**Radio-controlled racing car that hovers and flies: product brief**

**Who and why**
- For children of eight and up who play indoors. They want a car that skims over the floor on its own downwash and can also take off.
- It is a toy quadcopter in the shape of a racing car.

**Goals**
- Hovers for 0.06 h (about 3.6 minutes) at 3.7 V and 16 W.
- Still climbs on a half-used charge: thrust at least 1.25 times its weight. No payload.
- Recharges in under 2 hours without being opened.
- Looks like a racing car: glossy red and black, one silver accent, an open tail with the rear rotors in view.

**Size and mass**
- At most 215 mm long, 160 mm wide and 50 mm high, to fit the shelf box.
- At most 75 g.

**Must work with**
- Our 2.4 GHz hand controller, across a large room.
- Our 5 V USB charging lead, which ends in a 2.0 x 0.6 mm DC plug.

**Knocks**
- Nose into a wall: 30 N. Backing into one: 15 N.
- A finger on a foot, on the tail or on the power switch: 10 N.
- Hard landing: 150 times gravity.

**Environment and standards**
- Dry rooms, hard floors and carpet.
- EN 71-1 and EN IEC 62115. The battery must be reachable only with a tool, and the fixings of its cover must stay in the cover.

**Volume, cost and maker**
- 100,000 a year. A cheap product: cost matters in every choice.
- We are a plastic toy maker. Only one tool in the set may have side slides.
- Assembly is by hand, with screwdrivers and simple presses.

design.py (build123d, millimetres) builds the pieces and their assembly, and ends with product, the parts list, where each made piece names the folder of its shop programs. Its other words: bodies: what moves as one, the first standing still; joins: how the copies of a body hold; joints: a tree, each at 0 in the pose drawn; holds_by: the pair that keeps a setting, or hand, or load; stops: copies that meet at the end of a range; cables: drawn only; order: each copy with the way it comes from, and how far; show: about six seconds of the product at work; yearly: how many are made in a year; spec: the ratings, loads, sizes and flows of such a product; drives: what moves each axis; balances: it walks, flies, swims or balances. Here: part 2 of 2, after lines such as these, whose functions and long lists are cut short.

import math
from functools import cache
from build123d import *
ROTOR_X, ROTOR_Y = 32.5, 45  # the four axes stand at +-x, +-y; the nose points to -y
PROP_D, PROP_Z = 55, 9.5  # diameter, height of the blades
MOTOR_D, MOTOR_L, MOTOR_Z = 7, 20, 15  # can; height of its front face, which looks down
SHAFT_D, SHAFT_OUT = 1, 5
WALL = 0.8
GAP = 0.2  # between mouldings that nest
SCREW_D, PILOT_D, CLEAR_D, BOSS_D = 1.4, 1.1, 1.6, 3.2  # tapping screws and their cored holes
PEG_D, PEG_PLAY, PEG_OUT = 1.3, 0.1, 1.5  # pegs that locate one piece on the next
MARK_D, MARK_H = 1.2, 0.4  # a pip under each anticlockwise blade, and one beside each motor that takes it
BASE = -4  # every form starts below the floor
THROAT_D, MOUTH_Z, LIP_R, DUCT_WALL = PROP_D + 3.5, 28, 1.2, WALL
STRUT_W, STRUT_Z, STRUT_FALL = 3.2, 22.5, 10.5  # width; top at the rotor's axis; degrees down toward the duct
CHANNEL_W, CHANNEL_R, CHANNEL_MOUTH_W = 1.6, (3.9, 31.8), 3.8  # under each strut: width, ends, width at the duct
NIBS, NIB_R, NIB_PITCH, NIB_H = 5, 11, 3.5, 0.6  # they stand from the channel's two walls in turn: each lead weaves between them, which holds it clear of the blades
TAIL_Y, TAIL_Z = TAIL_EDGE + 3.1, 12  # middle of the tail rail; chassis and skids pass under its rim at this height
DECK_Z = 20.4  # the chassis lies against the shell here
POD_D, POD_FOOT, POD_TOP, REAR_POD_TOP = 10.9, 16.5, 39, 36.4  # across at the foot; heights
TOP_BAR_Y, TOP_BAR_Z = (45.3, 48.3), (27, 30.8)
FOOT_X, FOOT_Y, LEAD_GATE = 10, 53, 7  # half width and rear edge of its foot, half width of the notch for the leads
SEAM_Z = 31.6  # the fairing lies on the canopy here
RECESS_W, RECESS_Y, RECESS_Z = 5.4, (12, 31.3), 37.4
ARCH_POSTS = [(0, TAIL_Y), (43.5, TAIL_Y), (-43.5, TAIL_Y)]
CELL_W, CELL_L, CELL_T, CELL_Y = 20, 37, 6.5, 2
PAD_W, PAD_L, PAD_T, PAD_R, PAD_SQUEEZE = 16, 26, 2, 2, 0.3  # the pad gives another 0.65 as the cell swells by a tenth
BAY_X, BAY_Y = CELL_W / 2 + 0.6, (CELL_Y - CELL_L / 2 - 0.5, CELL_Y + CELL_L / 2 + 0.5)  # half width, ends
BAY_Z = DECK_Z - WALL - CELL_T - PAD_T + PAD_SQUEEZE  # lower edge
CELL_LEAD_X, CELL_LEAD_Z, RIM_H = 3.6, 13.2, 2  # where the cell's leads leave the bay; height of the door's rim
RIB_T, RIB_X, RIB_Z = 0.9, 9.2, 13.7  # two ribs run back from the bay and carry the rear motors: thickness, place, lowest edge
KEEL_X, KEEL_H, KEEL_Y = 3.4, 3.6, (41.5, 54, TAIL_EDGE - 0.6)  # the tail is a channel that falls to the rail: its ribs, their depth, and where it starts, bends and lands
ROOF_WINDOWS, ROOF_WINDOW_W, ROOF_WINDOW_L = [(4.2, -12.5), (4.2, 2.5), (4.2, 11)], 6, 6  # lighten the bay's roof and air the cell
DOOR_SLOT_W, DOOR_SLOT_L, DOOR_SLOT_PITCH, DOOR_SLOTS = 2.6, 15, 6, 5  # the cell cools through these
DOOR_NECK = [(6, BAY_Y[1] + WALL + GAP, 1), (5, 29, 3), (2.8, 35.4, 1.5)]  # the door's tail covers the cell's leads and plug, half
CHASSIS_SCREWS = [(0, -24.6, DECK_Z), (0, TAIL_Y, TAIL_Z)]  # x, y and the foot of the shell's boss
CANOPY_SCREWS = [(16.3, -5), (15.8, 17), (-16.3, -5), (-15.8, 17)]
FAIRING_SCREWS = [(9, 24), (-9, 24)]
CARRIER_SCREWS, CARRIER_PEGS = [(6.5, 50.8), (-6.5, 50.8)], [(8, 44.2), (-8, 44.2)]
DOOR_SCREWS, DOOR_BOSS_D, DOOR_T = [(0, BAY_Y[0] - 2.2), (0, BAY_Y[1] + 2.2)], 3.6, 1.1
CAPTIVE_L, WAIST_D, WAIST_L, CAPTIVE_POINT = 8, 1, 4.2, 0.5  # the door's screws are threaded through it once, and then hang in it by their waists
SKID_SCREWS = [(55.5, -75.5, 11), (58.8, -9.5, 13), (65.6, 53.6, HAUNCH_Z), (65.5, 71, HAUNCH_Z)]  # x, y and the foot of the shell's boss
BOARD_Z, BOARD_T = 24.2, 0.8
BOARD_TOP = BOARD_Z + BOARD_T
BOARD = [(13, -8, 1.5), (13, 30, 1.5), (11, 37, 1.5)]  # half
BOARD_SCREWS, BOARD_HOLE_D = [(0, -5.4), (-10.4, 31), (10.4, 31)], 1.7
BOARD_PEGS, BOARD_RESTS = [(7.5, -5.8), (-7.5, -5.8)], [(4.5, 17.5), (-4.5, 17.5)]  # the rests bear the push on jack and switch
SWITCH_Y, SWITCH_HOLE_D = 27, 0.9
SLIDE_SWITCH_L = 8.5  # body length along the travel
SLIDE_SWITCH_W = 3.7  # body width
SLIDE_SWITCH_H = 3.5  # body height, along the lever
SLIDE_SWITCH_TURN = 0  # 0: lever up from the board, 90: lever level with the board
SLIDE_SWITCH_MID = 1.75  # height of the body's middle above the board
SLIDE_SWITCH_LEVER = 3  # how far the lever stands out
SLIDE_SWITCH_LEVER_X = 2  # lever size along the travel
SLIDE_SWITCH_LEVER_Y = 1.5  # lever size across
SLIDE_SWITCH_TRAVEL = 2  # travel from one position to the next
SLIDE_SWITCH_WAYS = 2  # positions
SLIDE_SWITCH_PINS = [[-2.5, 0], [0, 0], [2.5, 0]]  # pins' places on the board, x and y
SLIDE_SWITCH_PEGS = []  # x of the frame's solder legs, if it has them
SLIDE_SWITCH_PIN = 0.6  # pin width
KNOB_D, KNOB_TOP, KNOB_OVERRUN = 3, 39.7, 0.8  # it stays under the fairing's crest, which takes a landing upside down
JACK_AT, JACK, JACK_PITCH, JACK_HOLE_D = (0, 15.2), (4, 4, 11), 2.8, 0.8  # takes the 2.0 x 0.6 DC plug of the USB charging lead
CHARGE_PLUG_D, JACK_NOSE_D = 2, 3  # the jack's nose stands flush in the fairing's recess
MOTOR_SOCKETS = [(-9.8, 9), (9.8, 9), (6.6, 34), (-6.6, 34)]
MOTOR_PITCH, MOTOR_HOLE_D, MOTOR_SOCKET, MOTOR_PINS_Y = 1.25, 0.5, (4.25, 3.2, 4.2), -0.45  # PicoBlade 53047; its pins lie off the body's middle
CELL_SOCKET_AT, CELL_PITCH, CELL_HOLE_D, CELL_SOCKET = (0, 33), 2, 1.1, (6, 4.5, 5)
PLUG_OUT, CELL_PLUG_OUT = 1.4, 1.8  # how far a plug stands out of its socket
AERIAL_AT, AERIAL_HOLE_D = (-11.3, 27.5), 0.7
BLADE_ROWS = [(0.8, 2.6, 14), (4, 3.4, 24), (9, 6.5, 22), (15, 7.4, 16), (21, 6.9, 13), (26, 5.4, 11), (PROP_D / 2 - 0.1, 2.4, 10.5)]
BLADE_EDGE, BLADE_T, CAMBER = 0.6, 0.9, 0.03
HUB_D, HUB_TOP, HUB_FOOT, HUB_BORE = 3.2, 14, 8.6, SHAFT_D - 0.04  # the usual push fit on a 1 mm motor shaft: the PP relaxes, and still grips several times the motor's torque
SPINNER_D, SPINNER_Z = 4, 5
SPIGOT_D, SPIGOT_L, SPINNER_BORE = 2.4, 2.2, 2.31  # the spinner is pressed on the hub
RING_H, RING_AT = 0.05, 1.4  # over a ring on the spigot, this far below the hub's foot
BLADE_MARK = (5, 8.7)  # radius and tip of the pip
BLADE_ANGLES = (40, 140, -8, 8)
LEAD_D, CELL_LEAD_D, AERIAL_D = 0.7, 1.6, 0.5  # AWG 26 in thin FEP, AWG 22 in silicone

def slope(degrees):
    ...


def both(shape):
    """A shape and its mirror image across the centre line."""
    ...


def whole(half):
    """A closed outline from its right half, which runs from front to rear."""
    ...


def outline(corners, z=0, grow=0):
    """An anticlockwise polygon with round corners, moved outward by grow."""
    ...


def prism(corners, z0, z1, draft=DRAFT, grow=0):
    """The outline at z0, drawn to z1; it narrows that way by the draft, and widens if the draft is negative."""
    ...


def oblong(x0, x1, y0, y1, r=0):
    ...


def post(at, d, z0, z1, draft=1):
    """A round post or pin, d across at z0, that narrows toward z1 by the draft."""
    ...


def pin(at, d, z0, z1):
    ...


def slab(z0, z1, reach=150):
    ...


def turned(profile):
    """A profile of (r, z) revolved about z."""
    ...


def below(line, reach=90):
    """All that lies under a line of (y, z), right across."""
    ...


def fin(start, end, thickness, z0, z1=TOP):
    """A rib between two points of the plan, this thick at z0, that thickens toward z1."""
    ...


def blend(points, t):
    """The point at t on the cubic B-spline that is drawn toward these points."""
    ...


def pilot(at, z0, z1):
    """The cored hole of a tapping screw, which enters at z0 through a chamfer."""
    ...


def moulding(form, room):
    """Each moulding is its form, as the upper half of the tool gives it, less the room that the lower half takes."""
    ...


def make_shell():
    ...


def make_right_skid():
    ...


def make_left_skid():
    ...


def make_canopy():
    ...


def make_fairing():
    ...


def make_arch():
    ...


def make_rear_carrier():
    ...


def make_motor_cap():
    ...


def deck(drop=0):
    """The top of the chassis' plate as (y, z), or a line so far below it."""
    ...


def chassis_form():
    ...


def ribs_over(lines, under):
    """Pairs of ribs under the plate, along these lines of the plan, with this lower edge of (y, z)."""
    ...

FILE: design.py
@cache
def chassis_room():
    roof, bay, (x, y) = DECK_Z - WALL, oblong(-BAY_X, BAY_X, *BAY_Y, 0.8), CELL_SOCKET_AT
    w, l = (size / 2 + 0.7 for size in CELL_SOCKET[:2])
    back, notch, (start, bend, land) = BAY_Y[1] + WALL / 2, CELL_LEAD_D / 2 - 0.05, KEEL_Y
    with BuildPart() as walls:
        add(prism(bay, BAY_Z, DECK_Z, -0.7, WALL))
        add(prism(bay, BAY_Z, DECK_Z, 0.7), mode=Mode.SUBTRACT)
        add(both(prism(oblong(CELL_LEAD_X - notch, CELL_LEAD_X + notch, back - 1.5, back + 1.5), CELL_LEAD_Z + 1.2, BAY_Z - 1, -2)), mode=Mode.SUBTRACT)  # these notches grip the cell's leads
        add(ribs_over([((RIB_X + 0.8, back), (RIB_X - 0.4, FOOT_Y - 0.8))], [(back - 1, RIB_Z), (y, RIB_Z), (bend, roof - 2)]))
        add(ribs_over([((KEEL_X, start), (KEEL_X, land + 1))], [(start - 1, roof - KEEL_H), (bend, roof - KEEL_H), (land - 8, TAIL_Z - WALL - 0.3), (land + 2, TAIL_Z - WALL - 0.3)]))
        add([fin((-RIB_X, at), (RIB_X, at), RIB_T, roof - 2.6, DECK_Z) for at in (start, CARRIER_SCREWS[0][1])])
        add([web for ear_x, ear_y in CANOPY_SCREWS[:2] for web in both(fin((BAY_X + WALL / 2, ear_y + 2.3), (ear_x + 1, ear_y + 2.3), RIB_T, roof - 2, DECK_Z))])  # stiffen the ears
        add([post(at, DOOR_BOSS_D, BAY_Z, DECK_Z, -0.7) for at in DOOR_SCREWS] + [post(at, BOSS_D, DECK_Z - 4.6, DECK_Z, -1) for at in CARRIER_SCREWS])
    with BuildPart() as room:
        add(below(deck(WALL)))
        add(walls.part, mode=Mode.SUBTRACT)
        add(prism(oblong(x - w, x + w, y - l, y + l, 0.8), roof - 1, DECK_Z + 1))  # the cell's socket looks through here
        with Locations(*[(side * across, along) for across, along in ROOF_WINDOWS for side in (1, -1)]):
            add(prism(oblong(-ROOF_WINDOW_W / 2, ROOF_WINDOW_W / 2, -ROOF_WINDOW_L / 2, ROOF_WINDOW_L / 2, 1.5), roof - 1, DECK_Z + 1))
        recess = BAY_Z + WAIST_L - DOOR_T - GAP  # each door screw's thread has room to drop clear
        add([pin(at, CLEAR_D, BAY_Z - 1, recess) for at in DOOR_SCREWS] + [pilot(at, recess + GAP, BAY_Z + CAPTIVE_L - DOOR_T + 0.7) for at in DOOR_SCREWS])
        add([pin((across, along), CLEAR_D, z - 2, z + 1) for across, along, z in CHASSIS_SCREWS + [(*at, DECK_Z) for at in CANOPY_SCREWS]])
    return room.part


def make_chassis():
    return moulding(chassis_form(), chassis_room())


@cache
def door_form():
    side, front, rear, ear = BAY_X + WALL + GAP, BAY_Y[0] - WALL - GAP, BAY_Y[1] + WALL + GAP, DOOR_BOSS_D / 2 + GAP
    tray = whole([(ear, DOOR_SCREWS[0][1] - ear, 1.7), (ear + 0.7, front, 1.3), (side, front, 1.6), (side, rear, 1.6), *DOOR_NECK])
    with BuildPart() as form:  # a shallow tray: its rim stiffens the ears and locates it on the bay
        add(prism(tray, BAY_Z + RIM_H, BAY_Z - 2, -1, WALL + 0.05))
        add(prism(tray, BAY_Z, BAY_Z + RIM_H + 1, -1), mode=Mode.SUBTRACT)
    return form.part


@cache
def door_room():
    with BuildPart() as room:
        add(slab(BASE, BAY_Z - DOOR_T))
        add([pin(at, PILOT_D, BAY_Z - 2, BAY_Z + 1) for at in DOOR_SCREWS])
        with Locations((0, CELL_Y, 0)), GridLocations(0, DOOR_SLOT_PITCH, 1, DOOR_SLOTS):
            add(prism(oblong(-DOOR_SLOT_L / 2, DOOR_SLOT_L / 2, -DOOR_SLOT_W / 2, DOOR_SLOT_W / 2, 0.9), BAY_Z - 1.5, BAY_Z + 0.5, 2))
    return room.part


def make_battery_door():
    return moulding(door_form(), door_room())


def make_cell_pad():
    with BuildPart() as pad:
        with BuildSketch():
            RectangleRounded(PAD_W, PAD_L, PAD_R)
        extrude(amount=PAD_T)
    return pad.part


# ---------------------------------------------------------------- switch slider
SKIRT_Z, SKIRT_T, SKIRT_W, SKIRT_L = RECESS_Z - WALL - 0.3, 1.1, 4.6, 10  # the flange that closes the fairing's slot and keeps the slider in
LEVER_TOP = BOARD_TOP + SLIDE_SWITCH_H + SLIDE_SWITCH_LEVER


@cache
def slider_form():
    with BuildPart() as form:
        add(post((0, 0), KNOB_D, SKIRT_Z - 0.3, KNOB_TOP, 2))
        fillet(form.edges().sort_by(Axis.Z)[-1], 0.9)
        add(prism(oblong(-SKIRT_W / 2, SKIRT_W / 2, -SKIRT_L / 2, SKIRT_L / 2, 1), SKIRT_Z, LEVER_TOP - 4, -1))
    return form.part


@cache
def slider_room():
    foot, w, l = LEVER_TOP - SLIDE_SWITCH_LEVER + 0.4, (SLIDE_SWITCH_LEVER_Y + GAP) / 2, (SLIDE_SWITCH_LEVER_X + GAP) / 2  # loose on the switch's lever
    with BuildPart() as room:
        add(slab(BOARD_TOP, SKIRT_Z - SKIRT_T, 20))
        add(prism(oblong(-w - 0.9, w + 0.9, -l - 0.9, l + 0.9, 0.6), foot, SKIRT_Z, -0.6), mode=Mode.SUBTRACT)
        add(prism(oblong(-w, w, -l, l), foot - 0.5, LEVER_TOP, 0))
        add(prism(oblong(-w - 0.3, w + 0.3, -l - 0.3, l + 0.3), foot - 0.1, foot + 0.5, 30))
        add(post((0, 0), 1.3, LEVER_TOP - 0.5, SKIRT_Z - 0.5, 0.6))
    return room.part


def make_switch_slider():
    return moulding(slider_form(), slider_room())


# ---------------------------------------------------------------- propellers
def blade(hand, under):
    """One blade along x, as the solid beneath its upper face, or beneath its lower one. hand 1 turns anticlockwise from above."""
    sections, last = [], len(BLADE_ROWS) - 3
    for k in range(17):
        r, chord, pitch = blend(BLADE_ROWS, last * k / 16)
        half = chord * math.cos(math.radians(pitch)) / 2
        reach, (edge, thick) = (half + 0.6, (0, 0)) if under else (half, (BLADE_EDGE, BLADE_T))
        r += (k / 16 - 0.25) * 0.8 * under
        height = lambda y: PROP_Z + y * slope(pitch) + edge + (CAMBER * chord + thick - edge) * (1 - (y / half) ** 2) - BLADE_T / 2
        arc = [Vector(r, hand * y, height(y)) for y in (-reach, 0, reach)]
        foot = SPINNER_Z - under
        feet = [Vector(r, hand * way * (reach + 0.25), foot) for way in (1, -1)]
        sections.append(Wire([Edge.make_three_point_arc(*arc), *Wire.make_polygon([arc[2], *feet, arc[0]], close=False).edges()]))
    return Solid.make_loft(sections)


def hub():
    ring = [(SPIGOT_D / 2 + out, HUB_FOOT - RING_AT + dz) for out, dz in ((0, -0.35), (RING_H, 0), (0, 0.15))]
    with BuildPart() as part:
        add(turned([(0, HUB_FOOT - SPIGOT_L), (SPIGOT_D / 2 - 0.2, HUB_FOOT - SPIGOT_L), (SPIGOT_D / 2, HUB_FOOT - SPIGOT_L + 0.3), *ring, (SPIGOT_D / 2, HUB_FOOT), (HUB_D / 2, HUB_FOOT),
                    (HUB_D / 2, HUB_FOOT + 2.6), (HUB_D / 2 - 0.15, HUB_TOP), (0, HUB_TOP)]))
    return part.part


@cache
def propeller_form(hand):
    floor = MOTOR_Z - SHAFT_OUT  # it seats on the shaft's tip, which keeps the hub off the motor's bush
    with BuildPart() as form:
        add([blade(hand, 0), blade(hand, 0).rotate(Axis.Z, 180), hub()])
        add(turned([(0, floor), (HUB_BORE / 2, floor), (HUB_BORE / 2, HUB_TOP - 0.3), (HUB_BORE / 2 + 0.4, HUB_TOP + 0.2), (0, HUB_TOP + 0.2)]), mode=Mode.SUBTRACT)
    return form.part


@cache
def propeller_room(hand):
    with BuildPart() as room:
        add([slab(0, SPINNER_Z + 1, 45), post((0, 0), HUB_D + 1, HUB_FOOT, SPINNER_Z, -3), blade(hand, 1), blade(hand, 1).rotate(Axis.Z, 180)])
        add(hub(), mode=Mode.SUBTRACT)
        if hand > 0:
            add(both(post((BLADE_MARK[0], 0), MARK_D, BLADE_MARK[1], HUB_TOP, -3)), mode=Mode.SUBTRACT)
    return room.part


def make_propeller_a():
    return moulding(propeller_form(-1), propeller_room(-1))


def make_propeller_b():
    return moulding(propeller_form(1), propeller_room(1))


@cache
def spinner_form():
    with BuildPart() as form:
        add(post((0, 0), SPINNER_D, -0.3, HUB_FOOT - SPINNER_Z, 2))
        fillet(form.edges().sort_by(Axis.Z)[-1], 1.2)
    return form.part


@cache
def spinner_room():
    bore, depth = SPINNER_BORE / 2, SPIGOT_L + 0.3
    groove = [(bore + out, RING_AT + dz) for out, dz in ((0, -0.2), (RING_H, -0.05), (RING_H, 0.1), (0, 0.45))]
    with BuildPart() as room:
        add(slab(-8, 0, 20))
        add(turned([(0, -0.2), (bore + 0.3, -0.2), (bore, 0.25), *groove, (bore, depth), (0, depth)]))
    return room.part


def make_spinner():
    return moulding(spinner_form(), spinner_room())


# ---------------------------------------------------------------- board
def make_control_board():
    with BuildPart() as board:
        with BuildSketch():
            add(Face(outline(whole(BOARD))))
            with Locations(*BOARD_SCREWS):
                Circle(BOARD_HOLE_D / 2, mode=Mode.SUBTRACT)
            with Locations(*BOARD_PEGS):
                Circle((PEG_D + PEG_PLAY) / 2, mode=Mode.SUBTRACT)
            with Locations(JACK_AT), GridLocations(JACK_PITCH, 0, 2, 1):
                Circle(JACK_HOLE_D / 2, mode=Mode.SUBTRACT)
            with Locations(*MOTOR_SOCKETS), GridLocations(MOTOR_PITCH, 0, 2, 1):
                Circle(MOTOR_HOLE_D / 2, mode=Mode.SUBTRACT)
            with Locations(CELL_SOCKET_AT), GridLocations(CELL_PITCH, 0, 2, 1):
                Circle(CELL_HOLE_D / 2, mode=Mode.SUBTRACT)
            with Locations(*[(0, SWITCH_Y + along) for along, _ in SLIDE_SWITCH_PINS]):
                Circle(SWITCH_HOLE_D / 2, mode=Mode.SUBTRACT)
            with Locations(AERIAL_AT):
                Circle(AERIAL_HOLE_D / 2, mode=Mode.SUBTRACT)
        extrude(amount=BOARD_T)
    return board.part


# ---------------------------------------------------------------- bought parts
UP = (Align.CENTER, Align.CENTER, Align.MIN)
DOWN = (Align.CENTER, Align.CENTER, Align.MAX)


def make_motor_can():
    with BuildPart() as can:
        Cylinder(MOTOR_D / 2, MOTOR_L, align=DOWN)
        fillet(can.edges().group_by(Axis.Z)[-1], 0.4)  # drawn can: rounded at the front, rolled over the plastic cap at the rear
        Cylinder(1.25, 0.5, align=UP)  # nose of the front bush
        with Locations((0, 0, -MOTOR_L)):
            Cylinder(MOTOR_D / 2 - 0.5, 0.8, mode=Mode.SUBTRACT)
        with Locations((0, 0, 0.5)):
            Cylinder(SHAFT_D / 2 + 0.03, MOTOR_L - 1.5, align=DOWN, mode=Mode.SUBTRACT)
    return can.part


def make_motor_shaft():
    with BuildPart() as shaft:
        with Locations((0, 0, SHAFT_OUT)):
            Cylinder(SHAFT_D / 2, SHAFT_OUT + MOTOR_L - 3, align=DOWN)
        chamfer(shaft.edges().group_by(Axis.Z)[-1], 0.1)
    return shaft.part


def make_cell():
    with BuildPart() as cell:
        with Locations((0, 2, 0)):
            Box(CELL_W, CELL_L - 4, CELL_T, align=UP)
        fillet(cell.edges().filter_by(Axis.Y), 1.5)
        with Locations((0, 2 - CELL_L / 2, 0.8)):
            Box(CELL_W - 2, 4, CELL_T - 2.4, align=UP)  # protection board under tape
    return cell.part


def socket(size, pitch, pin_d, pins_y=0):
    """A shrouded two-pole socket that stands on z = 0 with its pins on the x axis; a slot in its wall keys the plug."""
    w, d, h = size
    with BuildPart() as part:
        with Locations((0, -pins_y, 0)):
            Box(w, d, h, align=UP)
        with Locations((0, -pins_y, 1)):
            Box(w - 0.9, d - 0.9, h, align=UP, mode=Mode.SUBTRACT)
            with Locations((0, -d / 2, 0.8)):
                Box(1, 1.2, h, align=UP, mode=Mode.SUBTRACT)
        with Locations((0, 0, -BOARD_T - 0.9)), GridLocations(pitch, 0, 2, 1):
            Cylinder(pin_d / 2, h, align=UP)
    return part.part


def plug(size, pitch, pin_d, out, pins_y=0):
    w, d, h = size
    with BuildPart() as part:
        with Locations((0, -pins_y, 1)):
            Box(w - 0.9, d - 0.9, h - 1 + out, align=UP)
            with Locations((0, 0.4 - d / 2, 1)):
                Box(0.8, 0.6, h - 2, align=UP)  # key
        with Locations((0, -pins_y, h + out)):
            Box(w, d - 0.5, 0.6, align=DOWN)  # grip
        with Locations((0, 0, 1)), GridLocations(pitch, 0, 2, 1):
            Cylinder(pin_d / 2, h - 2, align=UP, mode=Mode.SUBTRACT)
    return part.part


def make_motor_socket():
    return socket(MOTOR_SOCKET, MOTOR_PITCH, MOTOR_HOLE_D - 0.1, MOTOR_PINS_Y)


def make_motor_plug():
    return plug(MOTOR_SOCKET, MOTOR_PITCH, MOTOR_HOLE_D - 0.1, PLUG_OUT, MOTOR_PINS_Y)


def make_cell_socket():
    return socket(CELL_SOCKET, CELL_PITCH, CELL_HOLE_D - 0.1)


def make_cell_plug():
    return plug(CELL_SOCKET, CELL_PITCH, CELL_HOLE_D - 0.1, CELL_PLUG_OUT)


def make_charge_jack():
    mouth = RECESS_Z - BOARD_TOP
    with BuildPart() as jack:
        Box(*JACK, align=UP)
        Cylinder(JACK_NOSE_D / 2, mouth, align=UP)
        chamfer(jack.edges().sort_by(Axis.Z)[-1], 0.2)
        with Locations((0, 0, mouth)):
            Cylinder(CHARGE_PLUG_D / 2 + 0.05, 8, align=DOWN, mode=Mode.SUBTRACT)
        Cylinder(0.25, mouth - 1.5, align=UP)  # centre pin, plus
        with Locations((0, 0, -BOARD_T - 0.9)), GridLocations(JACK_PITCH, 0, 2, 1):
            Cylinder(JACK_HOLE_D / 2 - 0.05, 3, align=UP)
    return jack.part


def make_slide_switch_body():
    run = SLIDE_SWITCH_TRAVEL * (SLIDE_SWITCH_WAYS - 1)
    with BuildPart() as body:
        with Locations(Location((0, 0, SLIDE_SWITCH_MID), (SLIDE_SWITCH_TURN, 0, 0))):
            Box(SLIDE_SWITCH_L - 0.4, SLIDE_SWITCH_W - 0.4, SLIDE_SWITCH_H)  # base
            with Locations((0, 0, 0.4)):
                Box(SLIDE_SWITCH_L, SLIDE_SWITCH_W, SLIDE_SWITCH_H - 0.8)  # steel frame folded round it
            with Locations((0, 0, SLIDE_SWITCH_H / 2)):
                Box(SLIDE_SWITCH_LEVER_X + run + 0.2, SLIDE_SWITCH_LEVER_Y + 0.2, 2, mode=Mode.SUBTRACT)
        with Locations(*[(x, y, -1.2) for x, y in SLIDE_SWITCH_PINS]):
            Box(SLIDE_SWITCH_PIN, 0.4, 4)
        for x in SLIDE_SWITCH_PEGS:
            with Locations((x, 0, -1)):
                Box(0.3, 1.1, 4)
    return body.part


def make_slide_switch_lever():
    with BuildPart() as lever:  # drawn at the -x end of its travel
        with Locations(Location((-SLIDE_SWITCH_TRAVEL * (SLIDE_SWITCH_WAYS - 1) / 2, 0, SLIDE_SWITCH_MID), (SLIDE_SWITCH_TURN, 0, 0))):
            with Locations((0, 0, SLIDE_SWITCH_H / 2 - 0.95)):
                Box(SLIDE_SWITCH_LEVER_X, SLIDE_SWITCH_LEVER_Y, SLIDE_SWITCH_LEVER + 0.95, align=(Align.CENTER, Align.CENTER, Align.MIN))
    return lever.part


def screw(length, point=1.1, waist=0):
    """A pan-head tapping screw with a cross recess; a captive one has a plain waist under its head."""
    neck = [(SCREW_D / 2, -waist), (WAIST_D / 2, 0.1 - waist), (WAIST_D / 2, 0)] if waist else [(SCREW_D / 2, 0)]
    with BuildPart() as part:
        add(turned([(0, -length), (SCREW_D / 2 - point / 2, -length), (SCREW_D / 2, point - length), *neck, (1.35, 0), (1.35, 0.65), (0.95, 1.15), (0, 1.15)]))
        with Locations((0, 0, 1.15)):
            Box(1.4, 0.35, 1.2, mode=Mode.SUBTRACT)
            Box(0.35, 1.4, 1.2, mode=Mode.SUBTRACT)
    return part.part


def make_short_screw():
    return screw(4)


def make_long_screw():
    return screw(6)


def make_tail_screw():
    return screw(8)


def make_door_screw():
    return screw(CAPTIVE_L, CAPTIVE_POINT, WAIST_L)


# ---------------------------------------------------------------- leads
ROTORS = [(-ROTOR_X, -ROTOR_Y), (ROTOR_X, -ROTOR_Y), (ROTOR_X, ROTOR_Y), (-ROTOR_X, ROTOR_Y)]
MOTOR_END = MOTOR_Z + MOTOR_L - 0.4
PLUG_TOP = BOARD_TOP + MOTOR_SOCKET[2] + PLUG_OUT


def cable(d, finish, points, side=1):
    """A lead through these points; at each it runs midway between the stretches before and after."""
    points = [Vector(side * x, y, z) for x, y, z in points]
    runs = [(b - a).normalized() for a, b in zip(points, points[1:])]
    ways = [(before + after).normalized() for before, after in zip(runs[:1] + runs, runs + runs[-1:])]
    return {"d": d, "finish": finish, "through": [["frame", [round(v, 2) for v in p], [round(v, 2) for v in way]] for p, way in zip(points, ways)]}


def front_lead(pole):
    """Over the motor, down the pod's groove, along the inner strut with one lead above the other, up through the hatch's ear and into its plug."""
    off, (x, y) = pole * LEAD_D / 2, MOTOR_SOCKETS[1]
    weave = NIB_H + (LEAD_D - CHANNEL_W) / 2
    channel = lambda r, across, up: (r, across, STRUT_Z - r * slope(STRUT_FALL) - 2.1 + up)
    run = [(r, -off, z) for r, z in ((-0.5, MOTOR_END), (-0.45, 35.1), (0.2, 36.3), (1.7, 36.9), (3.25, 36.25), (3.85, 34.7), (3.9, 31), (3.95, 24), (3.95, 21.6), (4.6, 19.8), (6.4, 19))]
    enter, leave = (channel(NIB_R + k * NIB_PITCH, -0.7 * off, 0.7 * off) for k in (-0.7, NIBS - 0.2))  # the pair rolls upright, and flat again
    run += [enter, *(channel(NIB_R + k * NIB_PITCH, (-1) ** k * weave, off) for k in range(NIBS)), leave, channel(THROAT_D / 2 + 1.5, -off, 0)]
    pod = [tuple(Vector(ROTOR_X, -ROTOR_Y, z) + Vector(r, across, 0).rotate(Axis.Z, 120)) for r, across, z in run]
    return pod + [(14.9 + off, -13.8 + off, 15.4), (14.4 + off, -10.6, 18.8), (14.3 + off, -10.1, 23), (13.3 + off, -7.5, 26.6), (x + 1 + off, 0, 29.5),
                  (x + 2 * off, y - 2.6, PLUG_TOP + 2.3), (x + pole * MOTOR_PITCH / 2, y, PLUG_TOP + 0.3), (x + pole * MOTOR_PITCH / 2, y, PLUG_TOP)]


def rear_lead(pole):
    """Out between the claws, along the top bar's trough and in under the fairing's tail."""
    off, (x, y), mid, low = pole * LEAD_D / 2, MOTOR_SOCKETS[2], sum(TOP_BAR_Y) / 2, TOP_BAR_Z[0] + WALL + 0.5
    return [(ROTOR_X - 0.3, ROTOR_Y - off, MOTOR_END), (ROTOR_X - 0.3, ROTOR_Y - off, MOTOR_END + 0.3), (ROTOR_X - 2.5, ROTOR_Y - off, 36.7), (ROTOR_X - 6.2, ROTOR_Y + 0.1 - off, 35.2),
            (ROTOR_X - 8, mid - off, 31.5), (ROTOR_X - 9.6, mid - off, low + 1), (ROTOR_X - 11.8, mid - off, low + 0.1), (ROTOR_X - 14, mid - off, low), (10, mid - off, low), (7.2, mid - off, low + 0.2), (4.8 + off, mid - 1.8 - off, 29.8), (4 + off, 41.5, 32.6),
            (5.4 + 1.5 * off, y + 2.6, PLUG_TOP + 2.4), (x + pole * MOTOR_PITCH / 2, y, PLUG_TOP + 0.3), (x + pole * MOTOR_PITCH / 2, y, PLUG_TOP)]


def cell_lead():
    """Through a notch of the bay, along the door's tail and up into the plug."""
    x, y, mouth, bend = CELL_PITCH / 2, CELL_SOCKET_AT[1], BOARD_Z - CELL_SOCKET[2] - CELL_PLUG_OUT, 3 * CELL_LEAD_D
    arc = [(x + 0.6 * (1 - math.sin(a)) ** 2, y - bend * (1 - math.sin(a)), mouth - bend * math.cos(a)) for a in map(math.radians, (0, 30, 60, 90))]
    return [(CELL_LEAD_X, CELL_Y + CELL_L / 2, CELL_LEAD_Z), (CELL_LEAD_X, BAY_Y[1] + 1.6, CELL_LEAD_Z), *arc]


def aerial():
    x, y = AERIAL_AT
    return [(x, y, BOARD_TOP), (x, y, BOARD_TOP + 1), (x - 0.8, y - 2.5, 28), (-12.8, 17, 28.8), (-13.2, 8, 31), (-13.2, 0.5, 31)]


def upward(x, y, z):
    """The place of a part that is turned over."""
    return Location((x, y, z), (180, 0, 0))


if __name__ == "__main__":
    can, shaft, cap, spinner = make_motor_can(), make_motor_shaft(), make_motor_cap(), make_spinner()
    prop_a, prop_b, short, long = make_propeller_a(), make_propeller_b(), make_short_screw(), make_long_screw()
    motor_socket, motor_plug, tail_screw, door_screw = make_motor_socket(), make_motor_plug(), make_tail_screw(), make_door_screw()
    spun = [Location((x, y, 0), (0, 0, angle)) for (x, y), angle in zip(ROTORS, BLADE_ANGLES)]
    lever_y = SWITCH_Y + SLIDE_SWITCH_TRAVEL / 2
    assembly = Compound(children=[
        Location((0, 0, 0)) * make_shell(),  # Shell-1
        Location((0, 0, 0)) * make_right_skid(),  # Right skid-1
        Location((0, 0, 0)) * make_left_skid(),  # Left skid-1
        Location((0, 0, 0)) * make_canopy(),  # Canopy-1
        Location((0, 0, 0)) * make_fairing(),  # Fairing-1
        Location((0, 0, 0)) * make_arch(),  # Arch-1
        Location((0, 0, 0)) * make_rear_carrier(),  # Rear carrier-1
        Location((0, 0, 0)) * make_chassis(),  # Chassis-1
        Location((0, 0, 0)) * make_battery_door(),  # Battery door-1
        *[upward(x, y, MOTOR_Z) * can for x, y in ROTORS],  # Motor can
        *[upward(x, y, MOTOR_Z) * shaft for x, y in ROTORS],  # Motor shaft
        *[Location((x, y, 0), (0, 0, 180 * (x * y > 0))) * cap for x, y in ROTORS],  # Motor cap
        *[place * prop_a for place in spun[0::2]],  # Propeller A
        *[place * prop_b for place in spun[1::2]],  # Propeller B
        *[upward(x, y, HUB_FOOT) * spinner for x, y in ROTORS],  # Spinner
        Location((0, 0, BOARD_Z)) * make_control_board(),  # Control board-1
        Location((0, SWITCH_Y, BOARD_TOP), (0, 0, -90)) * make_slide_switch_body(),  # Switch body-1
        Location((0, SWITCH_Y, BOARD_TOP), (0, 0, -90)) * make_slide_switch_lever(),  # Switch lever-1
        Location((0, lever_y, 0)) * make_switch_slider(),  # Switch slider-1
        *[Location((*at, BOARD_TOP)) * motor_socket for at in MOTOR_SOCKETS],  # Motor socket
        *[Location((*at, BOARD_TOP)) * motor_plug for at in MOTOR_SOCKETS],  # Motor plug
        upward(*CELL_SOCKET_AT, BOARD_Z) * make_cell_socket(),  # Cell socket-1
        upward(*CELL_SOCKET_AT, BOARD_Z) * make_cell_plug(),  # Cell plug-1
        Location((*JACK_AT, BOARD_TOP)) * make_charge_jack(),  # Charge jack-1
        Location((0, CELL_Y, BAY_Z), (0, 0, 180)) * make_cell(),  # Cell-1
        Location((0, CELL_Y - 2, BAY_Z + CELL_T)) * make_cell_pad(),  # Cell pad-1
        *[Location((*at, BOARD_TOP)) * short for at in BOARD_SCREWS],  # Short screw
        *[Location((*at, DECK_Z + WALL)) * short for at in CARRIER_SCREWS],  # Short screw
        *[upward(x, y, z - WALL) * short for x, y, z in CHASSIS_SCREWS],  # Short screw
        *[upward(*at, SEAM_Z - WALL) * short for at in FAIRING_SCREWS],  # Short screw
        *[upward(side * x, y, z - WALL) * short for x, y, z in SKID_SCREWS for side in (1, -1)],  # Short screw
        *[upward(*at, BAY_Z - DOOR_T) * door_screw for at in DOOR_SCREWS],  # Door screw
        *[upward(*at, TAIL_Z) * tail_screw for at in ARCH_POSTS[1:]],  # Tail screw
        *[upward(*at, DECK_Z - WALL) * long for at in CANOPY_SCREWS],  # Long screw
    ])

MOTOR = "coreless motor 7 x 20, shaft 1, 3.7 V, 48000 rpm"  # bought in two hands, told apart by their leads, with AWG 26 leads, and long ones for the front
SWITCH = "slide switch SPDT, 8.5 x 3.7, 2 mm travel, lever 3"
RED, BLACK = "#ee2226 plastic", "#1c1c1e plastic"
AXES = ["front left rotor", "front right rotor", "rear right rotor", "rear left rotor"]  # as seen from the nose
PROPS = ["Propeller A-1", "Propeller B-1", "Propeller A-2", "Propeller B-2"]
HANDS = (-1, 1, -1, 1)  # like hands on the diagonals
# Plus, minus. The red and blue motor turns clockwise seen on its shaft's end; it hangs shaft down, so it turns anticlockwise from above and takes propeller B
LEAD_COLOURS = {1: ("red plastic", "blue plastic"), -1: ("white plastic", "black plastic")}
ABOVE, BELOW = {"from": [0, 0, 1], "travel": 45}, {"from": [0, 0, -1], "travel": 45}


def copies(name, *numbers):
    return [f"{name}-{k}" for k in numbers]


def motors_in(*numbers):
    return [*({"put": [f"Motor can-{k}", f"Motor shaft-{k}"], **BELOW} for k in numbers), {"put": copies("Motor cap", *numbers), **BELOW}]


def run_rotors(turned_by, seconds):
    return {"move": {name: hand * degrees for name, hand, degrees in zip(AXES, HANDS, turned_by)}, "seconds": seconds, "steady": True}


product = {
    "name": "Toy hover car quadcopter",

    "yearly": 100000,
    "pieces": {
        "Shell": {"folder": "shell", "material": "PP", "finish": RED},
        "Right skid": {"folder": "right_skid", "material": "PP", "finish": BLACK},
        "Left skid": {"folder": "left_skid", "material": "PP", "finish": BLACK},
        "Canopy": {"folder": "canopy", "material": "PP", "finish": "#303032 plastic"},
        "Fairing": {"folder": "fairing", "material": "PP", "finish": RED},
        "Arch": {"folder": "arch", "material": "ABS", "finish": "#c8c8cd paint"},
        "Rear carrier": {"folder": "rear_carrier", "material": "PP", "finish": BLACK},
        "Chassis": {"folder": "chassis", "material": "PP", "finish": BLACK},
        "Battery door": {"folder": "battery_door", "material": "PP", "finish": BLACK},
        "Motor cap": {"folder": "motor_cap", "material": "PP", "finish": BLACK},
        "Propeller A": {"folder": "propeller_a", "material": "PP", "finish": "#c4c4c4 plastic"},
        "Propeller B": {"folder": "propeller_b", "material": "PP", "finish": "#c4c4c4 plastic"},
        "Spinner": {"folder": "spinner", "material": "PP", "finish": BLACK},
        "Switch slider": {"folder": "switch_slider", "material": "ABS", "finish": BLACK},
        "Control board": {"folder": "control_board", "material": "FR4", "finish": "green"},
        "Cell pad": {"folder": "cell_pad", "material": "foam", "finish": "black foam"},
        "Motor can": {"bought": MOTOR, "material": "steel, nickel plated", "finish": "nickel", "grams": 3.31},
        "Motor shaft": {"bought": MOTOR, "material": "stainless steel", "finish": "steel", "grams": 0.18},
        "Switch body": {"bought": SWITCH, "material": "zinc steel", "finish": "zinc steel", "grams": 0.24},
        "Switch lever": {"bought": SWITCH, "material": "pom", "finish": "black plastic", "grams": 0.04},
        "Motor socket": {"bought": "keyed board socket, 2 poles, 1.25 mm pitch (PicoBlade 53047)", "material": "nylon", "finish": "white plastic", "grams": 0.05},
        "Motor plug": {"bought": "keyed plug, 2 poles, 1.25 mm pitch, 2.5 A on AWG 26 (PicoBlade 51021)", "material": "nylon", "finish": "white plastic", "grams": 0.04},
        "Cell socket": {"bought": "keyed board socket, 2 poles, 2.0 mm pitch, 1 mm round pins, 9 A", "material": "nylon", "finish": "white plastic", "grams": 0.15},
        "Cell plug": {"bought": "keyed plug, 2 poles, 2.0 mm pitch, 9 A", "material": "nylon", "finish": "white plastic", "grams": 0.12},
        "Charge jack": {"bought": "upright DC jack for a 2.0 x 0.6 plug, 4 x 4 x 12.4, 1 A", "material": "nylon", "finish": "black plastic", "grams": 0.25},
        "Cell": {"bought": "lithium polymer pouch cell 652035, 3.7 V, 300 mAh, 30 C, with protection board, thermistor and AWG 22 silicone leads", "material": "foil pouch, lithium polymer", "finish": "silver foil", "grams": 9.2},
        "Short screw": {"bought": "TAPPING 1.4x4"},
        "Long screw": {"bought": "TAPPING 1.4x6"},
        "Tail screw": {"bought": "TAPPING 1.4x8"},
        "Door screw": {"bought": "captive pan-head tapping screw 1.4 x 8, waist 1 x 4.2", "material": "zinc steel", "finish": "zinc steel", "grams": 0.11,
                       "threads": [{"male": True, "d": SCREW_D, "pitch": -0.45, "from": [0, 0, -WAIST_L], "to": [0, 0, -CAPTIVE_L]}]},
    },
    "bodies": {"frame": ["Shell-1"], "slider": ["Switch lever-1", "Switch slider-1"],  # the slider has 0.2 of play on the lever
               **{name: [f"Motor shaft-{k}", prop, f"Spinner-{k}"] for k, (name, prop) in enumerate(zip(AXES, PROPS), 1)}},
    "joins": [
        *[[f"Motor can-{k}", "Shell-1" if k < 3 else "Rear carrier-1", "press"] for k in range(1, 5)],
        *[[f"Motor cap-{k}", "Shell-1" if k < 3 else "Rear carrier-1", "snap"] for k in range(1, 5)],
        *[[f"Motor cap-{k}", f"Motor can-{k}", "press"] for k in range(1, 5)],
        *[[prop, f"{name}-{k}", "press"] for k, prop in enumerate(PROPS, 1) for name in ("Motor shaft", "Spinner")],
        *[[part, "Control board-1", "solder"] for part in (*copies("Motor socket", 1, 2, 3, 4), "Cell socket-1", "Switch body-1", "Charge jack-1")],
        *[[f"Motor plug-{k}", f"Motor socket-{k}", "press"] for k in range(1, 5)],  # held by their contacts' springs, and pulled by hand
        ["Cell plug-1", "Cell socket-1", "press"],  # likewise
        ["Cell pad-1", "Cell-1", "glue"],  # self-adhesive
    ],
    "joints": [
        *[{"name": name, "type": "hinge", "on": "frame", "moves": name, "at": [x, y, MOTOR_Z], "axis": [0, 0, 1]} for name, (x, y) in zip(AXES, ROTORS)],
        {"name": "power", "type": "slide", "on": "frame", "moves": "slider", "at": [0, SWITCH_Y + SLIDE_SWITCH_TRAVEL / 2, BOARD_TOP + SLIDE_SWITCH_H], "axis": [0, -1, 0],
         "range": [0, SLIDE_SWITCH_TRAVEL], "holds_by": ["Switch lever-1", "Switch body-1"]},
    ],
    "stops": [{"joint": "power", "at": at, "between": ["Switch lever-1", "Switch body-1"]} for at in (0, SLIDE_SWITCH_TRAVEL)],
    # Direct drive, 0.72 mN m an ampere, the winding taken as 0.65 ohm. Full throttle on a half-charged cell: 27,000 rpm, 1.3 mN m, 1.9 A, 25 g each in free air.
    # Struts and rails are taken to cost 4% of that at the front and 14% at the rear: 91 g for 66 g of weight, and 105 g on a fresh cell at 2.2 A.
    # Hovering: about 23,000 rpm; 0.91 mN m and 1.4 A at the front, 0.98 mN m and 1.5 A at the rear
    "drives": [{"joint": name, "by": [f"Motor can-{k}", f"Motor shaft-{k}"], "rated": 0.00095, "peak": 0.0014, "speed": 162000} for k, name in enumerate(AXES, 1)],
    "balances": True,
    # Rails. VBAT: the cell, 3.0 to 4.2 V, 4.4 A hovering, 8.8 A at most (9 A allowed), by its AWG 22 leads to J5.
    #        It charges in place, with door and plug left shut: a plain USB lead brings 5 V to the jack J7, and over the fuse F1 to the charger U6, 4.2 V, 250 mA.
    #        +3V: regulator U5, 3.0 V, 30 mA, fed from VBAT through the switch SW1.
    # Motors 1 to 4: 1.5 A each, 2.2 A in bursts; low-side MOSFETs Q1 to Q4 with diodes D1 to D4; a pair of AWG 26 leads each to J1 to J4 (2.5 A).
    # Sensors on the board: gyro and accelerometer U2, barometer U4, cell divider R9 and R10, and a 15 milliohm shunt, R21 to R24, under each MOSFET:
    #        U1 reads 33 mV at 2.2 A and 60 mV or more from a jammed motor. Radio U3 with its wire aerial on J6.
    # No brakes, encoders or stop button: with the switch off, resistors pull the gates low and the motors stop.
    # The controller's program, which is not part of this design, holds each motor to 2.2 A and stops all on a jam, a lost link or a low cell.
    "cables": [
        *[cable(LEAD_D, colour, (front_lead if y < 0 else rear_lead)(pole), math.copysign(1, x))
          for (x, y), hand in zip(ROTORS, HANDS) for pole, colour in zip((-1, 1) if x > 0 else (1, -1), LEAD_COLOURS[hand])],
        cable(CELL_LEAD_D, "red silicone", cell_lead()),
        cable(CELL_LEAD_D, "black silicone", cell_lead(), -1),
        cable(AERIAL_D, "grey pvc", aerial()),
    ],
    # Motors and cell come with their leads and plugs on, and each lead is laid as its part goes in; here the plugs are steps of their own
    "order": [
        {"put": ["Shell-1"]},
        *motors_in(1, 2),
        {"group": "carrier", "steps": [{"put": ["Rear carrier-1"]}, *motors_in(3, 4)]},
        {"group": "board", "steps": [
            {"put": ["Control board-1"]},
            {"put": ["Switch body-1", "Switch lever-1"], **ABOVE},
            {"put": [*copies("Motor socket", 1, 2, 3, 4), "Charge jack-1"], **ABOVE},
            {"put": ["Cell socket-1"], **BELOW}]},
        {"group": "core", "steps": [
            {"put": ["Chassis-1"]},
            {"put": ["@board"], **ABOVE},
            {"put": ["@carrier"], **ABOVE},
            {"put": copies("Short screw", 1, 2, 3, 4, 5), **ABOVE}]},
        {"put": ["@core"], **BELOW},
        {"put": copies("Short screw", 6, 7), **BELOW},
        {"put": copies("Motor plug", 1, 2, 3, 4), **ABOVE},
        {"put": ["Switch slider-1"], **ABOVE},
        {"put": ["Arch-1"], **ABOVE},
        {"put": ["Right skid-1", "Left skid-1"], **BELOW},
        {"put": copies("Short screw", *range(10, 18)) + copies("Tail screw", 1, 2), **BELOW},
        {"group": "cabin", "steps": [{"put": ["Canopy-1"]}, {"put": ["Fairing-1"], **ABOVE}, {"put": copies("Short screw", 8, 9), **BELOW}]},
        {"put": ["@cabin"], **ABOVE},
        {"put": copies("Long screw", 1, 2, 3, 4), **BELOW},
        {"group": "battery", "steps": [{"put": ["Cell-1"]}, {"put": ["Cell pad-1"], **ABOVE}]},
        {"put": ["@battery"], **BELOW},
        {"put": ["Cell plug-1"], **BELOW},
        {"put": ["Battery door-1"], **BELOW},
        {"put": copies("Door screw", 1, 2), **BELOW},  # each taps its way through the door, and then into its boss
        {"put": PROPS, **BELOW},
        {"put": copies("Spinner", 1, 2, 3, 4), **BELOW},
    ],
    "show": [
        {"move": {"power": SLIDE_SWITCH_TRAVEL}, "seconds": 0.6},
        run_rotors((360, 360, 360, 360), 1),
        run_rotors((1440, 1440, 1440, 1440), 1.4),
        run_rotors((2160, 2160, 2880, 2880), 1.4),
        run_rotors((3600, 2880, 4320, 3600), 1.4),
        {"move": {"power": 0}, "seconds": 0.4},
    ],
    "spec": {"grams": 59, "volts": 3.7, "watts": 16, "run_hours": 0.06, "loads": [
        {"on": "Shell-1", "newtons": 30, "way": [0, 1, 0], "at": [0, -110, 3]},  # into a wall, nose first
        {"on": "Shell-1", "newtons": 15, "way": [0, -1, 0], "at": [0, TAIL_Y + 3.5, TAIL_Z]},  # backing into one
        {"on": "Right skid-1", "newtons": 10, "way": [-1, 0, 0], "at": [69, SKID_SCREWS[3][1], 2]},  # a fingertip on the rear foot
        {"on": "Shell-1", "newtons": 8, "way": [0, 0, -1], "at": [ROTOR_X, -ROTOR_Y, POD_TOP]},  # a motor's own weight in a hard landing
        {"on": "Rear carrier-1", "newtons": 8, "way": [0, 0, -1], "at": [ROTOR_X, ROTOR_Y, REAR_POD_TOP]},
        {"on": "Battery door-1", "newtons": 14, "way": [0, 0, -1], "at": [0, CELL_Y, BAY_Z]},  # and the cell's
        {"on": "Arch-1", "newtons": 10, "way": [0, 0, -1], "at": [23, 79.5, 27.5]},  # a finger
        {"joint": "power", "newtons": 10},
    ]},
}
